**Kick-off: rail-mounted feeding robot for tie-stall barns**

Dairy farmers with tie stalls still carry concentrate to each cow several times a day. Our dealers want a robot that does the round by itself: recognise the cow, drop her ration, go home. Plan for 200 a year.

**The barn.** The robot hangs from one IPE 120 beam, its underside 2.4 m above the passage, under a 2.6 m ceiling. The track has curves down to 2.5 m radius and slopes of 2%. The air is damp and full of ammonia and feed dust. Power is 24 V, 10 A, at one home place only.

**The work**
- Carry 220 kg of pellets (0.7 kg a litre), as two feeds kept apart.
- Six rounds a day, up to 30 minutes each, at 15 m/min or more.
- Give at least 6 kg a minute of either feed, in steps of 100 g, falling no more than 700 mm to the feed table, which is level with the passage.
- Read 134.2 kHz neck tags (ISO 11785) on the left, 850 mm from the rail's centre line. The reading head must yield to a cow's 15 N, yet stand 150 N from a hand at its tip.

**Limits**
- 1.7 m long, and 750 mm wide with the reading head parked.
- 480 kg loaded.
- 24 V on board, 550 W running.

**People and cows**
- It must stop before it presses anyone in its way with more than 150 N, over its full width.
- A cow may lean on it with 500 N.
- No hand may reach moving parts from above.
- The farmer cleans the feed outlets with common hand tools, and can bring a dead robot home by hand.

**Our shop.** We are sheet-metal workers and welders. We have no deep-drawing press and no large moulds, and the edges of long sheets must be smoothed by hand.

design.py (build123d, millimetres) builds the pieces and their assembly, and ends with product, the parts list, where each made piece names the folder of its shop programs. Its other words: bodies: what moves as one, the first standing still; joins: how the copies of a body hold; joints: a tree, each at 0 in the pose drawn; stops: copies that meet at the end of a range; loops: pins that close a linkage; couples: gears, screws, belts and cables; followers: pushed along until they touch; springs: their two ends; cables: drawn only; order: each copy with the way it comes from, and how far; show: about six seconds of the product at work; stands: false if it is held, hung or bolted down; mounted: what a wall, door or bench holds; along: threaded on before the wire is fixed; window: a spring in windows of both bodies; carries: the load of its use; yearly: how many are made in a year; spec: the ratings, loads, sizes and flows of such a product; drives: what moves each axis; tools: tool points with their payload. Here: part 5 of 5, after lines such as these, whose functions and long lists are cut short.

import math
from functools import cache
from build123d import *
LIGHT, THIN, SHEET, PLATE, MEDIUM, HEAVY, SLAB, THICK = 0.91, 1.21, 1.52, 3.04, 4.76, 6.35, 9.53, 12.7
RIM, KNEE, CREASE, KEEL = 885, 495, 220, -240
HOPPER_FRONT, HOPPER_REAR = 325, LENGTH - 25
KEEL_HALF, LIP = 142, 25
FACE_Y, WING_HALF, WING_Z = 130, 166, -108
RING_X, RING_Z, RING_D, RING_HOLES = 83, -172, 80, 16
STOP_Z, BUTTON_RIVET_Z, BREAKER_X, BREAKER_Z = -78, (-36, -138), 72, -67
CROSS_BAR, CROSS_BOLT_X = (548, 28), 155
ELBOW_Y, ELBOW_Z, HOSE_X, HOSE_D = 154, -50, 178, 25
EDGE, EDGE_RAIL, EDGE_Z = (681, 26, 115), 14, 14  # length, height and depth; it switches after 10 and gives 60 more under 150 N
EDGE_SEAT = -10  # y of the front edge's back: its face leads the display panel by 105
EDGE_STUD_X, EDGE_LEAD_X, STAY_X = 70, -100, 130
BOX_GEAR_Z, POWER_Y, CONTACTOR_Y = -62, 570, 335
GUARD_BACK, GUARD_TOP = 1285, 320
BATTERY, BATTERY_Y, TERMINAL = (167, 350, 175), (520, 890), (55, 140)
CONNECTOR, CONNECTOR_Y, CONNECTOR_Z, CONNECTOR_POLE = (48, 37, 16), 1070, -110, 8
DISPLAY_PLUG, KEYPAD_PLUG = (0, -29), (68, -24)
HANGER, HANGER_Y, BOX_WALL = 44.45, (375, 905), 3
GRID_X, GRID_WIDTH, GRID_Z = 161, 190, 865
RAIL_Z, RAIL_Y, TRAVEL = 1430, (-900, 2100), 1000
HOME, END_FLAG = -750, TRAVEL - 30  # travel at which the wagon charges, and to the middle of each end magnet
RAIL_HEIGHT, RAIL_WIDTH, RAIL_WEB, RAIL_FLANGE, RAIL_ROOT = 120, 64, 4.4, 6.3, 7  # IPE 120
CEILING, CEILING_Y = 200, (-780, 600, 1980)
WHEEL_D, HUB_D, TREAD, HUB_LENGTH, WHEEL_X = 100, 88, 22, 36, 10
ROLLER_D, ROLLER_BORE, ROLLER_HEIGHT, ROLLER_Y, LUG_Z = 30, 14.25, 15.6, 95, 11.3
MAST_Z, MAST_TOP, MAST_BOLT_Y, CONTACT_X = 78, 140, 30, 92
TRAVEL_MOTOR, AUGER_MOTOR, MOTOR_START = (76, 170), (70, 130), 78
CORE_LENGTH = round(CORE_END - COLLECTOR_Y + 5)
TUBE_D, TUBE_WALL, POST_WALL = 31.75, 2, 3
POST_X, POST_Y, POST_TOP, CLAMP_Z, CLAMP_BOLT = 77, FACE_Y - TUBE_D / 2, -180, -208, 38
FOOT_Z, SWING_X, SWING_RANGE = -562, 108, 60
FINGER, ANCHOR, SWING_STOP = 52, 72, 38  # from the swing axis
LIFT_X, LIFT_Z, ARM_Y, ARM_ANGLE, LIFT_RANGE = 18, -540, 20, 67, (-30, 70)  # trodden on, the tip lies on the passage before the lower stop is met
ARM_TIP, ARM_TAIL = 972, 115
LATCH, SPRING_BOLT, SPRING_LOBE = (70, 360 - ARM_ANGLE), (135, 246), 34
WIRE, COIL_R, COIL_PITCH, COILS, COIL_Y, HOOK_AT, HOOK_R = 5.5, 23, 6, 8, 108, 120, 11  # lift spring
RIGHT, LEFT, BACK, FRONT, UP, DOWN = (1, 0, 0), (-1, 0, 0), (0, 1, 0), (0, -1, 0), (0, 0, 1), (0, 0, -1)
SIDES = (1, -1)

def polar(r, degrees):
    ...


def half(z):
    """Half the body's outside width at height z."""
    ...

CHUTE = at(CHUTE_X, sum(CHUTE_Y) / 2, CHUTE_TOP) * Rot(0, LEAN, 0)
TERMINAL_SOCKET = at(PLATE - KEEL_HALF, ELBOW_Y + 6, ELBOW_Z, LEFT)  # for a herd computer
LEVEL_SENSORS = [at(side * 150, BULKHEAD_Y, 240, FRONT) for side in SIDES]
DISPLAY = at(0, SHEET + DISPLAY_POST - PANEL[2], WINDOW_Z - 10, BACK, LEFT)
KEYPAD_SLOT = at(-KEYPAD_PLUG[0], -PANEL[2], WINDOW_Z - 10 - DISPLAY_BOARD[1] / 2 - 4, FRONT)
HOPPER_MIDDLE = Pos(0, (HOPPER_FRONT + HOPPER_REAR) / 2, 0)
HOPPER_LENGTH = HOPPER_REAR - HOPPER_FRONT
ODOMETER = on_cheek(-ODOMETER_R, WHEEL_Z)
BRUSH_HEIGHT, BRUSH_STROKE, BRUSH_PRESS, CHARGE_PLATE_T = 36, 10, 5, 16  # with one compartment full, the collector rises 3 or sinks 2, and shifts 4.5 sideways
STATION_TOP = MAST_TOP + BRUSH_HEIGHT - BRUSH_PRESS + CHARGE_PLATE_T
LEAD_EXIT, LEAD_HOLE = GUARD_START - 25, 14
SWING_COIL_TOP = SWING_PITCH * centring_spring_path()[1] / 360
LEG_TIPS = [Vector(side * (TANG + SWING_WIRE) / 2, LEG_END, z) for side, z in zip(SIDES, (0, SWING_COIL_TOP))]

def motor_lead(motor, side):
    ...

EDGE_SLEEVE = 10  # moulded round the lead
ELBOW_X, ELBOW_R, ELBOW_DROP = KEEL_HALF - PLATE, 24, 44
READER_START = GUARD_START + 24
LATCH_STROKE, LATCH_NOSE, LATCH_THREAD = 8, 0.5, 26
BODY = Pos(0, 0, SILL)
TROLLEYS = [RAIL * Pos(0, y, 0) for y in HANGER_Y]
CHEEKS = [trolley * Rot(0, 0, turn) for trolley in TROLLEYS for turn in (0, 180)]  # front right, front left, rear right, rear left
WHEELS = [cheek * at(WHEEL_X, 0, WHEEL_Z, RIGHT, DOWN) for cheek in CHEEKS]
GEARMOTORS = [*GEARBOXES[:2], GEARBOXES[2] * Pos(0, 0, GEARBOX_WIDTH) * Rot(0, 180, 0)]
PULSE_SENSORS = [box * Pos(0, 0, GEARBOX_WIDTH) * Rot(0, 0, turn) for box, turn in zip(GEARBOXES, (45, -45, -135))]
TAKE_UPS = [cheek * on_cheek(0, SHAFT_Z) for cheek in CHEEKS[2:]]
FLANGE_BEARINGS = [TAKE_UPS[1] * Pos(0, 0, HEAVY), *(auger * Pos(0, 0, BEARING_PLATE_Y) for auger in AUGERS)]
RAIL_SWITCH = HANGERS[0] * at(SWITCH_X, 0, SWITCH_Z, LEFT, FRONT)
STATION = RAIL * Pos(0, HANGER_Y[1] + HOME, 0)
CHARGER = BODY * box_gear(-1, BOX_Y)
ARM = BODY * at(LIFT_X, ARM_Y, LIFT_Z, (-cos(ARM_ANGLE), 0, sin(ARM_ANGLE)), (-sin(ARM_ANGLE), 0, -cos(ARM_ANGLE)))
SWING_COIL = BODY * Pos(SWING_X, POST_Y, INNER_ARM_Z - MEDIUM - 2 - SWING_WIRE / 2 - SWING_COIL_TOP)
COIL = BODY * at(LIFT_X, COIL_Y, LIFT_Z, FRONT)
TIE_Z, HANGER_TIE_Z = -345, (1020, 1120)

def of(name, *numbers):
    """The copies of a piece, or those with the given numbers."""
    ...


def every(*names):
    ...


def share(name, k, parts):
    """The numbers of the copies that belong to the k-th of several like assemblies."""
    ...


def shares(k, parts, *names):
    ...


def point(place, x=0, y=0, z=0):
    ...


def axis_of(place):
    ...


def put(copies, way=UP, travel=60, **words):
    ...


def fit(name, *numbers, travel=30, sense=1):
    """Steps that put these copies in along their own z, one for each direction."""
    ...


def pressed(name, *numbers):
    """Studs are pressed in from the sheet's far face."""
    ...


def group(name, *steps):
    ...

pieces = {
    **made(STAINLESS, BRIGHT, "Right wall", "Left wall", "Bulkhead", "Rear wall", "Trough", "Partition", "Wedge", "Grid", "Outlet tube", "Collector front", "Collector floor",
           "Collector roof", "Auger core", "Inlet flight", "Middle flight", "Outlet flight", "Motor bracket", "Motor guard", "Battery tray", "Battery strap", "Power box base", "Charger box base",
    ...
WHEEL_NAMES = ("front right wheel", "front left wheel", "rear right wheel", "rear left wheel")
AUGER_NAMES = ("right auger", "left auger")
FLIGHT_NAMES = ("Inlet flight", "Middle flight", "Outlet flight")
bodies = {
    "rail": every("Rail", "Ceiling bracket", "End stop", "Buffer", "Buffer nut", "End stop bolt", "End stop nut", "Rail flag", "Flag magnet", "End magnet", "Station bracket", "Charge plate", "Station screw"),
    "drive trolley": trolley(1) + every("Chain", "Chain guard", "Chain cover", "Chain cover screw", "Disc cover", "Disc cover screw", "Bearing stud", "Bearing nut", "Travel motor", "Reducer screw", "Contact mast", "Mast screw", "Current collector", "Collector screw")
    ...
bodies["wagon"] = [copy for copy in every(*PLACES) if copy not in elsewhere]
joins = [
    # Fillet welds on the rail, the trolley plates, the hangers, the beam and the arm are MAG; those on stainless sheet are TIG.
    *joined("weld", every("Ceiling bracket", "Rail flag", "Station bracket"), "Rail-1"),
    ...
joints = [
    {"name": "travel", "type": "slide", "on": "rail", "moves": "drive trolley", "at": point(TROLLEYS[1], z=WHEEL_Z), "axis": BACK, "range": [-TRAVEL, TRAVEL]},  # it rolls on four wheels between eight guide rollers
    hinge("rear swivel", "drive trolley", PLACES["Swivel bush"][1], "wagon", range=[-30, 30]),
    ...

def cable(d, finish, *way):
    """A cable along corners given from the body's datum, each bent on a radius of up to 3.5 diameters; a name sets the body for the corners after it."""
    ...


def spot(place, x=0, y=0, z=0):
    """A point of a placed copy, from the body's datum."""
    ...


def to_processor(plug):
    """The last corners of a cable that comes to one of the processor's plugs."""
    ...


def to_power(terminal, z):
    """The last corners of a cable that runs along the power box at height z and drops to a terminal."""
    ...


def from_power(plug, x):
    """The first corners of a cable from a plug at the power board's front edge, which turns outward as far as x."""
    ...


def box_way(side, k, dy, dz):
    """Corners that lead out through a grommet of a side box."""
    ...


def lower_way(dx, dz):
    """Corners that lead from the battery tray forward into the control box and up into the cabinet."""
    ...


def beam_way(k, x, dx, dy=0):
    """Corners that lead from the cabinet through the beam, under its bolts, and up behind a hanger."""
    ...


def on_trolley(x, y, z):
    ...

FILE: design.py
def from_auger_motor(k):
    side, lead = SIDES[k], GEARMOTORS[k + 1] * motor_lead(AUGER_MOTOR, -1)
    x, y, z = spot(lead, z=8)
    return [(x, y, z), (side * 127, y, z), (side * 127, 1152, 170), (side * 127, 1152, -22), (side * 127, 1090, -22)]


def from_pulse_sensor(k):
    x, y, z = spot(PULSE_SENSORS[k], 76, 0, 5.5)
    return [spot(PULSE_SENSORS[k], 58, 0, 5.5), (x, y, z), (x, y, -30), (x, 900, -30)]


TERMINAL_Z = KEEL + SHEET + THIN + BATTERY[2] + 9
TERMINAL_Y = [y + end * TERMINAL[1] for y in BATTERY_Y for end in (-1, 1)]
CONTACTOR_TOP = (half(0) + SHEET + 24, BOX_GEAR_Z + 28)
POLE_X, PLUS_Z, MINUS_Z = KEEL_HALF - SHEET - CONNECTOR[2] / 2, CONNECTOR_Z - CONNECTOR_POLE, CONNECTOR_Z + CONNECTOR_POLE
SOCKET_END, PLUG_END = CONNECTOR_Y - CONNECTOR[0] / 2, CONNECTOR_Y + CONNECTOR[0]
HOSE_LOOP = [("wagon", (HOSE_X, ELBOW_Y, ELBOW_Z - ELBOW_DROP + 10), DOWN), ("wagon", (174, 150, -170), (-0.2, -0.1, -1)), ("wagon", (143, 122, -258), (-0.55, -0.25, -1)),
             ("wagon", (POST_X + TUBE_D / 2 + HOSE_D / 2 + 1, POST_Y, TIE_Z), DOWN), ("wagon", (136, 98, -440), (0.5, -0.2, -1)),
             ("outer arm", (206, 52, -606), (0.05, -0.25, -1)), ("outer arm", (132, 24, -696), (-1, -0.1, 0)), ("outer arm", spot(ARM, z=-ARM_TAIL - 3), axis_of(ARM))]

# Supply rails
#   24 V battery, two 12 V 65 Ah in series: fuse 40 A on the plus terminal, at the tray's open end; 50 A plug; 40 A breaker; 10 mm2 leads with ring lugs.
#   24 V drives, 22 A running and 44 A at the peak: behind the contactor, on M5 terminals of the power board.
#     The contactor's coil and the travel relays hang on the stop button, both safety edges and the end switch in series, and on a self-holding relay.
#     After a stop by button or edge nothing moves until the start key is pressed. To leave a rail end the processor bridges the end switch, and that alone.
#   24 V control, 0.9 A: 4 mm2 from the contactor's live stud to a 2 A fuse on the power board; from there 2 x 0.34 mm2 to the processor board, which makes 5 V 0.5 A for itself and the display.
#   Charge, 10 A: the barn's low-voltage supply, base plate on the rail, collector on the drive trolley, regulator in the left box, 6 mm2 to the battery socket.
# Loads
#   Travel motor, 11 A, 22 A peak: reversing relays and PWM switch on the power board, M4 terminals; 2 x 4 mm2 through the beam and up the rear hanger. The relays short it to brake.
#   Auger motors, 5.5 A, 11 A peak each: a 15 A fuse and a switch each on the power board; 2 x 1.5 mm2 through the battery tray.
#   Each motor's shunt has an amplifier beside it, 100 mV an ampere; the 30 mV between the boards' grounds read as 0.3 A.
#   Three pulse sensors, odometer, two level sensors, rail switch: processor inputs, one plug each. Motor pulses without odometer pulses mean slip, and stop the wagon.
#   Sounders and contactor coil: processor outputs. Reader: the processor's RS-485 port and 24 V, through the hose. Herd computer: the same port. Display and keypad: I2C.
# JST plugs at the processor board: supply VH 2; stop button XA 2; coil VH 3 without its middle pole; sounders PH 2; safety edges XH 2; sensors XH 3; RS-485 XH 4; rail switch XH 5; display XH 6; power board XH 10
# Leads of two or more cores are drawn as one cable, without their plugs, lugs and the ties on the tie rail
cables = [
    cable(9, "red rubber", (TERMINAL[0], TERMINAL_Y[1] + 5, TERMINAL_Z), (TERMINAL[0], sum(TERMINAL_Y) / 4, TERMINAL_Z + 8), (TERMINAL[0], TERMINAL_Y[2] - 5, TERMINAL_Z)),
    cable(9, "red rubber", (TERMINAL[0], TERMINAL_Y[3] + 10, TERMINAL_Z + 2), (TERMINAL[0], PLUG_END + 70, TERMINAL_Z + 2), (POLE_X, PLUG_END + 70, PLUS_Z), (POLE_X, PLUG_END, PLUS_Z)),
    cable(9, "black rubber", (TERMINAL[0] - 5, TERMINAL_Y[0], TERMINAL_Z), (12, TERMINAL_Y[0], TERMINAL_Z + 3), (12, PLUG_END + 42, TERMINAL_Z + 3), (POLE_X, PLUG_END + 42, MINUS_Z), (POLE_X, PLUG_END, MINUS_Z)),
    cable(9, "red rubber", (POLE_X, SOCKET_END, PLUS_Z), (POLE_X, 460, PLUS_Z), (112, 395, -81), (76, 318, -81), (76, 230, -76), (BREAKER_X, FACE_Y + 36, -72)),
    cable(9, "red rubber", (BREAKER_X, 152, BREAKER_Z + 22), (BREAKER_X, 152, 190), (156, 226, 230), *box_way(1, 0, -9, 3), (240, CONTACTOR_Y - 26, 50), (CONTACTOR_TOP[0], CONTACTOR_Y - 26, 0), (CONTACTOR_TOP[0], CONTACTOR_Y - 26, CONTACTOR_TOP[1])),
    cable(9, "red rubber", (CONTACTOR_TOP[0], CONTACTOR_Y - 2, CONTACTOR_TOP[1]), (CONTACTOR_TOP[0], CONTACTOR_Y - 2, 58), *to_power("plus", 58)),
    cable(5, "red rubber", (CONTACTOR_TOP[0] + 5, CONTACTOR_Y - 26, CONTACTOR_TOP[1] - 3), (238, CONTACTOR_Y - 26, CONTACTOR_TOP[1] - 3), (232, CONTACTOR_Y + 40, 40), *to_power("live", 40)),
    cable(9, "black rubber", (POLE_X, SOCKET_END, MINUS_Z), (POLE_X, 960, MINUS_Z), (115, 905, -30), (150, 860, 52), *box_way(1, 1, -8, -5), (254, 580, 88), *to_power("minus", 88)),
    cable(8, "black rubber", *from_auger_motor(0), (127, 980, -22), (156, 880, 62), *box_way(1, 1, 7, -5), *to_power("right auger", 55)),
    cable(8, "black rubber", *from_auger_motor(1), (112, 1010, -14), (128, 950, -5), (160, 880, 72), *box_way(1, 1, 0, 8), *to_power("left auger", 66)),
    cable(10, "black rubber", "drive trolley", spot(GEARMOTORS[0] * motor_lead(TRAVEL_MOTOR, 1), z=8), spot(GEARMOTORS[0] * motor_lead(TRAVEL_MOTOR, 1), z=70),
          "wagon", (40, HANGER_Y[1] + 90, 1245), *reversed(beam_way(1, 8, 6, 2)), (156, 243, 420), *box_way(1, 0, 8, 3), *to_power("travel", 72)),
    cable(8, "black rubber", "drive trolley", on_trolley(CONTACT_X, 38, MAST_TOP + 12), on_trolley(CONTACT_X, 125, MAST_TOP + 12), on_trolley(48, 125, 60), on_trolley(48, 125, -160),
          "wagon", (-12, HANGER_Y[1] + 70, 1230), *reversed(beam_way(1, -12, -5, 2)), (-156, 235, 420), *box_way(-1, 0, 0, 0), (-246, 340, 0), (-220, 360, BOX_GEAR_Z), spot(CHARGER, 98, 0, 34)),
    cable(6, "red rubber", spot(CHARGER, -98, 20, 34), (-220, 690, BOX_GEAR_Z + 20), (-246, 710, 55), *reversed(box_way(-1, 1, -5, 0)), (-150, 820, 30), (-100, 880, -20),
          (104, 960, -20), (104, 985, PLUS_Z - 6), (POLE_X - 4, SOCKET_END, PLUS_Z - 6)),
    cable(6, "black rubber", spot(CHARGER, -98, -20, 34), (-220, 710, BOX_GEAR_Z - 20), (-256, 730, 55), *reversed(box_way(-1, 1, 5, 0)), (-150, 850, 40), (-100, 905, -20),
          (112, 980, -22), (112, 1005, MINUS_Z + 6), (POLE_X - 4, SOCKET_END, MINUS_Z + 6)),
    cable(7, "grey plastic", *from_power("control", 262), (262, 360, 30), *reversed(box_way(1, 0, 0, -8)), (156, 235, 220), *to_processor("control")),
    cable(4, "grey plastic", (CONTACTOR_TOP[0], CONTACTOR_Y + 24, BOX_GEAR_Z + 20), (CONTACTOR_TOP[0] + 8, CONTACTOR_Y + 24, 90), *reversed(box_way(1, 0, -1, 11)), (150, 234, 200), *to_processor("coil")),
    cable(4, "grey plastic", *from_power("supply", 250), (250, 360, 30), *reversed(box_way(1, 0, 8, -8)), (150, 243, 210), *to_processor("supply")),
    cable(4, "grey plastic", *from_pulse_sensor(1), *lower_way(10, 6), *to_processor("right auger")),
    cable(4, "grey plastic", *from_pulse_sensor(2), *lower_way(11, 0), *to_processor("left auger")),
    cable(4, "grey plastic", (EDGE_LEAD_X, GUARD_BACK - EDGE_SLEEVE, EDGE_Z), (EDGE_LEAD_X, 1200, EDGE_Z), (EDGE_LEAD_X, 1200, -36), (100, 1200, -36), (100, 1080, -36), (92, 900, -34), *lower_way(10, -6), *to_processor("rear edge")),
    cable(4, "grey plastic", *((EDGE_LEAD_X, y, z) for y, z in ((EDGE_SEAT + EDGE_SLEEVE, EDGE_Z), (20, EDGE_Z), (100, -CROSS_BAR[1] / 2), (160, -CROSS_BAR[1] / 2), (160, 150))), *to_processor("front edge")),
    cable(4, "grey plastic", (0, FACE_Y + 30 - PLATE, STOP_Z), (0, 182, STOP_Z), (-68, 176, -30), (-68, 170, 150), *to_processor("stop button")),
    cable(5, "grey plastic", spot(BODY * TERMINAL_SOCKET, z=-10), spot(BODY * TERMINAL_SOCKET, z=-75), (-64, 150, 150), *to_processor("terminal")),
    *(cable(4, "grey plastic", (side * (RING_X - 24), 182, RING_Z + 10), (side * 30, 182, RING_Z + 22), (side * 30, 176, -42), (side * 60, 172, -10), (side * 60, 172, 150), *to_processor(f"{name} sounder")) for side, name in zip(SIDES, ("right", "left"))),
    *(cable(4, "grey plastic", spot(BODY * sensor, z=40), spot(BODY * sensor, z=70), *to_processor(f"{name} level")) for sensor, name in zip(LEVEL_SENSORS, ("right", "left"))),
    cable(4, "grey plastic", "drive trolley", spot(PULSE_SENSORS[0], 58, 0, 5.5), spot(PULSE_SENSORS[0], 90, 0, 5.5), on_trolley(100, 64, -170),
          "wagon", (-2, HANGER_Y[1] + 60, 1220), *reversed(beam_way(1, -5, -1, -7)), *to_processor("travel")),
    cable(4, "grey plastic", spot(RAIL_SWITCH, -12, 0, 6), spot(RAIL_SWITCH, -42, 0, 6), (-70, HANGER_Y[0] + 34, 1240), (3, HANGER_Y[0] + 30, 1240), *reversed(beam_way(0, 0, 0)), *to_processor("rail switch")),
    cable(4, "grey plastic", "front trolley", spot(CHEEKS[1] * ODOMETER, z=16), spot(CHEEKS[1] * ODOMETER, z=36), (-80, HANGER_Y[0] + 65, 1300),
          "wagon", (8, HANGER_Y[0] + 55, 1220), *reversed(beam_way(0, 15.5, 6)), *to_processor("odometer")),
    cable(1, "white plastic", spot(BODY * KEYPAD_SLOT), spot(BODY * KEYPAD_SLOT, z=-34), spot(BODY * DISPLAY, *KEYPAD_PLUG, 16), spot(BODY * DISPLAY, *KEYPAD_PLUG, 8)),  # the keypad's flat tail
    cable(4, "grey plastic", spot(BODY * DISPLAY, *DISPLAY_PLUG, 8), spot(BODY * DISPLAY, *DISPLAY_PLUG, 60), (20, 130, 440), (30, 220, 600), *to_processor("display")),
    cable(6, "grey plastic", (HOSE_X, ELBOW_Y, ELBOW_Z - ELBOW_DROP + 10), (HOSE_X, ELBOW_Y, ELBOW_Z), (105, ELBOW_Y, ELBOW_Z), (105, ELBOW_Y, 150), *to_processor("reader")),
    {"d": HOSE_D, "finish": "#8d9290 plastic", "through": [[body, point(BODY, *p), list(way)] for body, p, way in HOSE_LOOP]},  # without its corrugations
    cable(6, "grey plastic", "outer arm", spot(ARM, z=-ARM_TAIL - 3), spot(ARM, -8, 0, LEAD_EXIT - 70), spot(ARM, -8, 0, LEAD_EXIT - 16), spot(ARM, 29, 0, LEAD_EXIT + 10), spot(ARM, 29, 0, READER_START)),
    cable(8, "black rubber", "rail", spot(STATION, CONTACT_X, -60, STATION_TOP - 4), spot(STATION, CONTACT_X, -120, STATION_TOP - 4), spot(STATION, CONTACT_X, -180, CEILING)),
]

def wheel_steps(k):
    out = axis_of(WHEELS[k])
    sprocket = [put(f"Wheel sprocket-{k - 1}", out), *fit("Sprocket screw", *share("Sprocket screw", k - 2, 2))] if k > 1 else []
    ring = fit("Odometer ring") + fit("Ring screw") if k == 1 else []
    return group(WHEEL_NAMES[k], put(f"Wheel hub-{k + 1}"), put(f"Tyre-{k + 1}", out),
                 [put([f"Bearing outer ring-{n}", f"Bearing inner ring-{n}"], out) for n in share("Bearing outer ring", k, 4)],
                 put(f"Circlip-{k + 1}", out), sprocket, ring, fit("Axle", k + 1, travel=90, sense=-1), put(f"Axle collar-{k + 1}", out))


def cheek_steps(k):
    rollers, inward = share("Guide roller", k, 4), axis_of(WHEELS[k ^ 1])
    guard = [put(f"Chain guard-{k - 1}", inward)] if k > 1 else []
    sensor = fit("Odometer sensor") + fit("Odometer nut") if k == 1 else []
    return group(f"cheek {k + 1}", put(f"Trolley plate-{k + 1}"), put(shares(k, 4, "Lug"), inward), guard, sensor, put(of("Guide roller", *rollers), DOWN),
                 *(fit(name, *rollers, travel=45) for name in ("Roller sleeve", "Roller bolt", "Roller nut")))


def wheel_on(k):
    return [put(f"@{WHEEL_NAMES[k]}", axis_of(WHEELS[k ^ 1]), 120), *fit("Axle washer", k + 1), *fit("Axle nut", k + 1)]


def cheek_bolts(k):
    return fit("Yoke bolt", *share("Yoke bolt", k, 4)) + fit("Spacer bolt", *share("Spacer bolt", k, 4))


def trolley_steps(k, drive=(), chains=(), fittings=()):
    right, left = 2 * k, 2 * k + 1
    return [wheel_steps(right), wheel_steps(left), cheek_steps(right), cheek_steps(left),
            group(f"left side {k + 1}", put(f"@cheek {left + 1}"), wheel_on(left)),
            group(f"trolley {k + 1}", put(f"Yoke-{k + 1}"), put(f"Swivel bush-{k + 1}"), put(f"@cheek {right + 1}", RIGHT), put(shares(k, 2, "Spacer"), LEFT), cheek_bolts(right),
                  wheel_on(right), *drive, put(f"@left side {k + 1}", LEFT, 120), cheek_bolts(left), *chains, *fittings),
            put(f"@trolley {k + 1}"),
            *({"put": [f"{name}-{k + 1}"], "path": [[0, 0, lift], [0, -120, 0]]} for name, lift in (("Thrust washer", 24.5), ("Swivel nut", 21.5)))]


def bearing_on(k):
    return [put([f"Bearing housing-{k + 1}", f"Bearing insert-{k + 1}"], axis_of(FLANGE_BEARINGS[k]), 160), *fit("Bearing washer", *share("Bearing washer", k, 3)),
            *(fit("Bearing bolt", *share("Bearing bolt", k - 1, 2)) if k else fit("Bearing nut")), *fit("Insert set screw", k + 1)]


def take_up_on(k, *fittings):
    name = f"take-up {k + 1}"
    return [group(name, put(f"Take-up plate-{k + 1}"), *fittings), put(f"@{name}", axis_of(TAKE_UPS[k])), *(step for piece in ("Take-up washer", "Take-up bolt") for step in fit(piece, *share(piece, k, 2)))]


def reducer_on(k):
    name = f"{AUGER_NAMES[k]} drive"
    return [group(name, put([f"Auger motor-{k + 1}", f"Auger motor output-{k + 1}"]), fit("Torque screw", *share("Torque screw", k, 2))), put(f"@{name}", BACK, 160)]


def case_on(k, name):
    return [*fit(f"{name} case"), *fit("Case nut", *share("Case nut", k, 2), travel=60), *fit(f"{name} board", travel=60), *fit("Board screw", *range(6 * k + 1, 6 * k + 7), travel=60),
            *fit(f"{name} lid"), *fit("Lid screw", *share("Lid screw", k, 2))]


def pulse_counter_on(*numbers):
    return [step for name in ("Pulse disc", "Disc screw", "Pulse sensor", "Sensor screw") for step in fit(name, *numbers)]


def auger_steps(k):
    return group(AUGER_NAMES[k], put(f"Auger core-{k + 1}"),
                 [put(copy, FRONT, CORE_LENGTH) for copy in shares(k, 2, *FLIGHT_NAMES)],
                 put(f"Auger stub-{k + 1}", BACK), fit("Shear pin", k + 1, travel=60), fit("Core plug", k + 1))


order = group(
    "wagon",
    # Hopper
    put("Bulkhead-1"), fit("Chute nut", 3, 4), pressed("Case stud", 1, 2), pressed("Grid pin"), put(of("Outlet tube"), FRONT, 130), put("Tie rail-1", FRONT),
    put("Collector floor-1", FRONT), put("Collector roof-1", FRONT),
    group("collector front", put("Collector front-1"), fit("Chute nut", 1, 2), fit("Bush nut"), fit("Hatch nut"), pressed("Control stud")), put("@collector front", FRONT),
    put("Partition-1", BACK), put("Trough-1", BACK, 100), put("Trough-2", BACK, 100), put(of("Wedge"), BACK),
    group("rear wall", put("Rear wall-1"), pressed("Bracket stud")), put("@rear wall", BACK),
    group("right wall", put("Right wall-1"), fit("Tray nut", 1, 2, 3, 4)), put("@right wall", RIGHT, 100),
    group("left wall", put("Left wall-1"), fit("Tray nut", 5, 6, 7, 8)), put("@left wall", LEFT, 100),
    fit("Hopper rivet"), fit("Level sensor"), fit("Level sensor nut"),
    [{"put": of("Knee patch", k + 1, k + 3), "path": [[-100 * side, 0, 0], [0, 0, RIM - KNEE + 30]]} for k, side in enumerate(SIDES)],
    # Beam and hangers
    group("beam", put("Beam-1"), fit("Beam sleeve", travel=60), put("Beam strip-1", RIGHT), put("Beam strip-2", LEFT), put("Beam end-1", FRONT), put("Beam end-2", BACK), fit("Beam grommet")), put("@beam", UP, 120), [{"put": of("Beam bolt", k, k + 1), "path": [[0, 24 * way, 0], [30 * side, 0, 0], [0, 0, 120]]} for k, way, side in ((1, 1, -1), (3, 1, 1), (5, -1, -1), (7, -1, 1))], fit("Beam nut"), fit("Entry grommet"),
    group("front hanger", put("Saddle-1"), put("Hanger tube-1"), put("Swivel pin-1"), put("Switch bracket-1", BACK)), put("@front hanger"),
    group("rear hanger", put("Rear saddle-1"), put("Hanger tube-2"), fit("Gusset"), put("Swivel pin-2")), put("@rear hanger"),
    fit("Hanger bolt", travel=120), {"put": of("Hanger nut"), "path": [[-40, 0, 0], [0, 0, 120]]}, fit("Rail switch"), fit("Switch screw"),
    {"put": of("Grid"), "turn": {"at": point(BODY, 0, HOPPER_FRONT + 4, GRID_Z - LIP), "axis": RIGHT, "angle": 4}, "path": [[0, 14, 0], [0, 0, 80]]}, fit("Grid screw"),
    # Dosers
    fit("Auger bush"), fit("Bush screw"), fit("Hatch"), fit("Hatch screw"), auger_steps(0), auger_steps(1), [put(f"@{name}", BACK, CORE_LENGTH + 30) for name in AUGER_NAMES],
    group("bearing plate", put("Bearing plate-1"), pressed("Shaft seal")), put("@bearing plate", BACK, 160), bearing_on(1), bearing_on(2), put(of("Reducer key", 2, 3)),
    group("motor bracket", put("Motor bracket-1"), fit("Guard nut"), fit("Torque bush")), put("@motor bracket", BACK, 160), fit("Bracket nut"),
    reducer_on(0), reducer_on(1), pulse_counter_on(2, 3),
    # Controls
    fit("Bulkhead grommet"), case_on(0, "Processor"),
    group("control box", put("Control box-1"), fit("Elbow"), fit("Elbow nut"), fit("Terminal socket"), fit("Socket nut")), put("@control box", FRONT), fit("Control grommet"), fit("Sounder"), fit("Control nut"),
    group("control face", put("Control face-1"), fit("Nut plate", sense=-1), fit("Button guard"), fit("Button guard rivet"), put(["Stop box-1", "Stop button-1"], FRONT), fit("Stop box screw"), fit("Breaker", travel=60), fit("Breaker screw"),
          fit("Cross bar"), fit("Edge lead bush"), fit("Arm buffer"), fit("Arm buffer nut"), put("Edge bow-1", FRONT), fit("Cross bar bolt"), fit("Cross bar nut")),
    put("@control face", FRONT), fit("Face screw"),
    # Chute, batteries and guard
    put("Chute-1", [-c for c in axis_of(CHUTE)], 160), fit("Chute washer"), fit("Chute screw"),
    [group(f"strap {k + 1}", put(f"Battery strap-{k + 1}"), fit("Strap nut", *share("Strap nut", k, 2)), put(f"Strap pad-{k + 1}", FRONT)) for k in (0, 1)],
    group("battery tray", put("Battery tray-1"), fit("Battery socket"), fit("Connector screw")), put("@battery tray", DOWN, 260), fit("Tray bolt"),
    group("batteries", put("Battery sled-1"), put(of("Battery")), put("@strap 1", UP, 260), put("@strap 2", UP, 260), fit("Main fuse"), fit("Fuse bolt"), fit("Terminal bolt")),
    put("@batteries", BACK, HOPPER_LENGTH + 30), fit("Strap bolt"), put("Battery plug-1", BACK),
    group("motor guard", put("Motor guard-1"), fit("Safety edge", 2), fit("Edge nut", 3, 4)), put("@motor guard", BACK, 160), fit("Guard bolt"), fit("Guard screw"),
    # Cabinet and side boxes
    put("Right cabinet side-1", RIGHT, 100), put("Left cabinet side-1", LEFT, 100), put("Cabinet roof-1"), fit("Cabinet rivet"),
    group("power box", put("Power box base-1"), pressed("Case stud", 3, 4), pressed("Box stud", 1, 2)), put("@power box", RIGHT, 120),
    group("charger box", put("Charger box base-1"), pressed("Box stud", 3, 4, 5, 6)), put("@charger box", LEFT, 120),
    fit("Long box rivet"), fit("Box rivet"), fit("Box grommet"), case_on(1, "Power"), fit("Contactor"), fit("Charger"), fit("Box nut"),
    put("Box cover-1", RIGHT, 120), put("Box cover-2", LEFT, 120), fit("Box screw"),
    {"put": ["Lower cover-1"], "path": [[0, -24, 0], [0, -150, 60]]}, fit("Cover screw"),
    group("display", put("Display board-1"), put("Display-1", FRONT)),
    group("display panel", put("Display panel-1"), fit("Panel post"), fit("Display post"), fit("Window"), fit("Keypad"), put("@display", BACK), fit("Board screw", *range(13, 17))),
    group("cabinet front", put("Cabinet front-1"), put("@display panel", FRONT), fit("Panel screw"), fit("Yellow warning plate"), fit("Red warning plate")), put("@cabinet front", FRONT), fit("Front screw"),
    # Reader arm
    group("outer arm", put("Arm plate-1"), put("Lift pin-1", BACK), put("Arm tube-1", FRONT),
          group("reader", put("Reader guard-1"), fit("Reader", travel=460), fit("Reader screw")), put("@reader", axis_of(ARM), 480), fit("Tube screw", travel=60), fit("Lead bush"), fit("Tip plug"), fit("Hose sleeve")),
    group("latch", put(["Latch body-1", "Latch pin-1"]), put("Latch nut-1", FRONT)),
    group("inner arm", put("Inner arm-1"), put("Arm rib-1", BACK), put("Swing sleeve-1", UP), put("Finger-1", DOWN), put("Lift sleeve-1", BACK), fit("Pivot bush"), fit("Stop screw", 2), fit("Stop nut", 2), fit("Bumper", 2),
          fit("Spring bolt", travel=90), fit("Spring bolt nut", travel=90), put("@latch", BACK), put("Lift spring-1", BACK, 130)),
    group("reader arm", put("Foot-1"), put("Swing pin-1", DOWN), put("Post-1"), fit("Stop screw", 1), fit("Stop nut", 1), fit("Bumper", 1), fit("Post plug"),
          put("@inner arm", DOWN, 100), put("Centring spring-1", DOWN, 90), fit("Pivot washer", 1), fit("Pivot nut", 1), fit("Anchor sleeve", travel=70), fit("Anchor bolt", travel=100), fit("Anchor nut"),
          put("@outer arm", FRONT, 110), fit("Pivot washer", 2), fit("Pivot nut", 2)),
    put("@reader arm", FRONT, 300), put("Post clamp-1", FRONT), fit("Clamp bolt"), fit("Post bolt", travel=60), fit("Safety edge", 1), {"put": of("Edge nut", 1, 2), "path": [[0, 14, 0], [0, 0, -60], [0, -200, 0]]},
    {"put": ["Hose tie-1", *of("Hanger tie")], "in_place": "tied"},
    # Trolleys
    group("cross shaft", put("Cross shaft-1"), put(of("Sprocket key") + of("Reducer key", 1), BACK), fit("Shaft sprocket", travel=140), fit("Sprocket set screw")),
    group("contact mast", put("Contact mast-1"), put(["Current collector-1", "Collector brush-1"]), fit("Collector screw")),
    trolley_steps(0),
    trolley_steps(1, drive=(take_up_on(0, put(["Travel motor-1", "Travel motor output-1"], RIGHT), fit("Reducer screw")), put("@cross shaft", LEFT, 260)), chains=({"put": of("Chain"), "in_place": "wound"},),
                  fittings=(take_up_on(1, pressed("Bearing stud")), bearing_on(0), pulse_counter_on(1), fit("Disc cover"), fit("Disc cover screw"), put("@contact mast", RIGHT), fit("Mast screw"))),
    [{"put": [copy], "path": [[0, 0, -30], [0, 80 * way, 0]]} for copy, way in zip(of("Chain cover"), SIDES)], fit("Chain cover screw"),
    group("rail", put("Rail-1"), put(every("Ceiling bracket", "Rail flag", "Station bracket")), fit("Flag magnet"), fit("End magnet")), put("@rail", BACK, 2200), put("Charge plate-1", DOWN), fit("Station screw"),
    put(of("End stop", 2, 3), RIGHT), put(of("End stop", 1, 4), LEFT), fit("Buffer"), fit("Buffer nut"), fit("End stop bolt", travel=40), fit("End stop nut"),
)["steps"]

WHEEL_TORQUE, AUGER_TORQUE, OUTPUT_SPEED = 19, 9.5, 360  # N m after the worm's losses, and degrees a second
FEED_KG = 220

product = {
    "name": "Rail-hung concentrate feed wagon",
    "yearly": 200,
    "pieces": pieces,
    "bodies": bodies,
    "joins": joins,
    "joints": joints,
    "stops": [
        {"joint": "travel", "at": -TRAVEL, "between": ["Tyre-1", "Buffer-2"]},
        {"joint": "travel", "at": TRAVEL, "between": ["Tyre-3", "Buffer-3"]},
        *({"joint": "swing", "at": way * SWING_RANGE, "between": ["Inner arm-1", "Bumper-1"]} for way in SIDES),
        *({"joint": "lift", "at": angle - ARM_ANGLE, "between": ["Arm plate-1", "Bumper-2"]} for angle in LIFT_RANGE),
        *({"joint": "latch", "at": stroke, "between": ["Latch pin-1", "Latch body-1"]} for stroke in (0, LATCH_STROKE)),
        *({"joint": "brushes", "at": stroke, "between": ["Collector brush-1", "Current collector-1"]} for stroke in (0, -BRUSH_STROKE)),
    ],
    "followers": [{"joint": "brushes", "between": ["Collector brush-1", "Charge plate-1"], "toward": 1}],
    "loops": [{"between": ["front trolley", "rail"], "type": "slot", "at": point(TROLLEYS[0], y=way * ROLLER_Y, z=RAIL_FLANGE / 2), "axis": UP, "along": BACK} for way in SIDES],
    "couples": [
        *({"follows": name, "drive": "travel", "between": [f"Tyre-{k + 1}", "Rail-1"], "friction": True} for k, name in enumerate(WHEEL_NAMES[:3])),
        {"follows": "cross shaft", "drive": "rear right wheel", "between": ["Shaft sprocket-1", "Wheel sprocket-1"], "belt": "Chain-1"},
        {"follows": "rear left wheel", "drive": "cross shaft", "between": ["Wheel sprocket-2", "Shaft sprocket-2"], "belt": "Chain-2"},
    ],
    "springs": [
        {"copy": "Centring spring-1", "from": ["inner arm", point(SWING_COIL, LEG_TIPS[0].X, FINGER + MEDIUM / 2)], "to": ["wagon", point(SWING_COIL, LEG_TIPS[1].X, ANCHOR, SWING_COIL_TOP)], "window": True},
        {"copy": "Lift spring-1", "from": ["inner arm", point(COIL, *polar(SPRING_BOLT[0], SPRING_BOLT[1] - 3))], "to": ["outer arm", point(ARM, TUBE_D / 2 + WIRE / 2, 0, HOOK_AT)]},
    ],
    "drives": [  # travel: 380 N at the two driven tyres, against 300 N to start 430 kg up a slope of 2%; each auger doses about 140 g a turn
        {"joint": "travel", "by": ["Travel motor-1", "Travel motor output-1"], "rated": 2000 * WHEEL_TORQUE / WHEEL_D, "peak": 4000 * WHEEL_TORQUE / WHEEL_D, "speed": round(math.pi * WHEEL_D * OUTPUT_SPEED / 360)},
        *({"joint": name, "by": [f"Auger motor-{k + 1}", f"Auger motor output-{k + 1}"], "rated": AUGER_TORQUE, "peak": 2 * AUGER_TORQUE, "speed": OUTPUT_SPEED} for k, name in enumerate(AUGER_NAMES)),
    ],
    "tools": [{"on": "Partition-1", "at": point(BODY * HOPPER_MIDDLE, z=KNEE), "payload_kg": FEED_KG}],
    "carries": [{"on": of("Trough"), "newtons": round(9.81 * FEED_KG)}],
    "cables": cables,
    "order": order,
    "show": [
        {"move": {"latch": LATCH_STROKE}, "seconds": 0.3},
        {"move": {"lift": -ARM_ANGLE}, "seconds": 1},
        {"move": {"travel": 300, "swing": 35}, "seconds": 1},
        {"move": {"swing": 0, "lift": 12 - ARM_ANGLE}, "seconds": 0.6},
        {"move": {"right auger": 720, "left auger": 720}, "seconds": 2, "steady": True},
        {"move": {"travel": HOME, "swing": -35, "lift": -ARM_ANGLE}, "seconds": 3.4},
    ],
    "stands": False,
    "mounted": of("Ceiling bracket"),
    "spec": {
        "grams": 180000 + 36000,
        "volts": 24,
        "watts": 550,
        "loads": [{"on": "Arm tube-1", "newtons": 150, "way": axis_of(ARM * Rot(0, 90, 0)), "at": point(ARM, z=ARM_TIP - 20)}],  # a hand on the latched arm's tip
    },
}
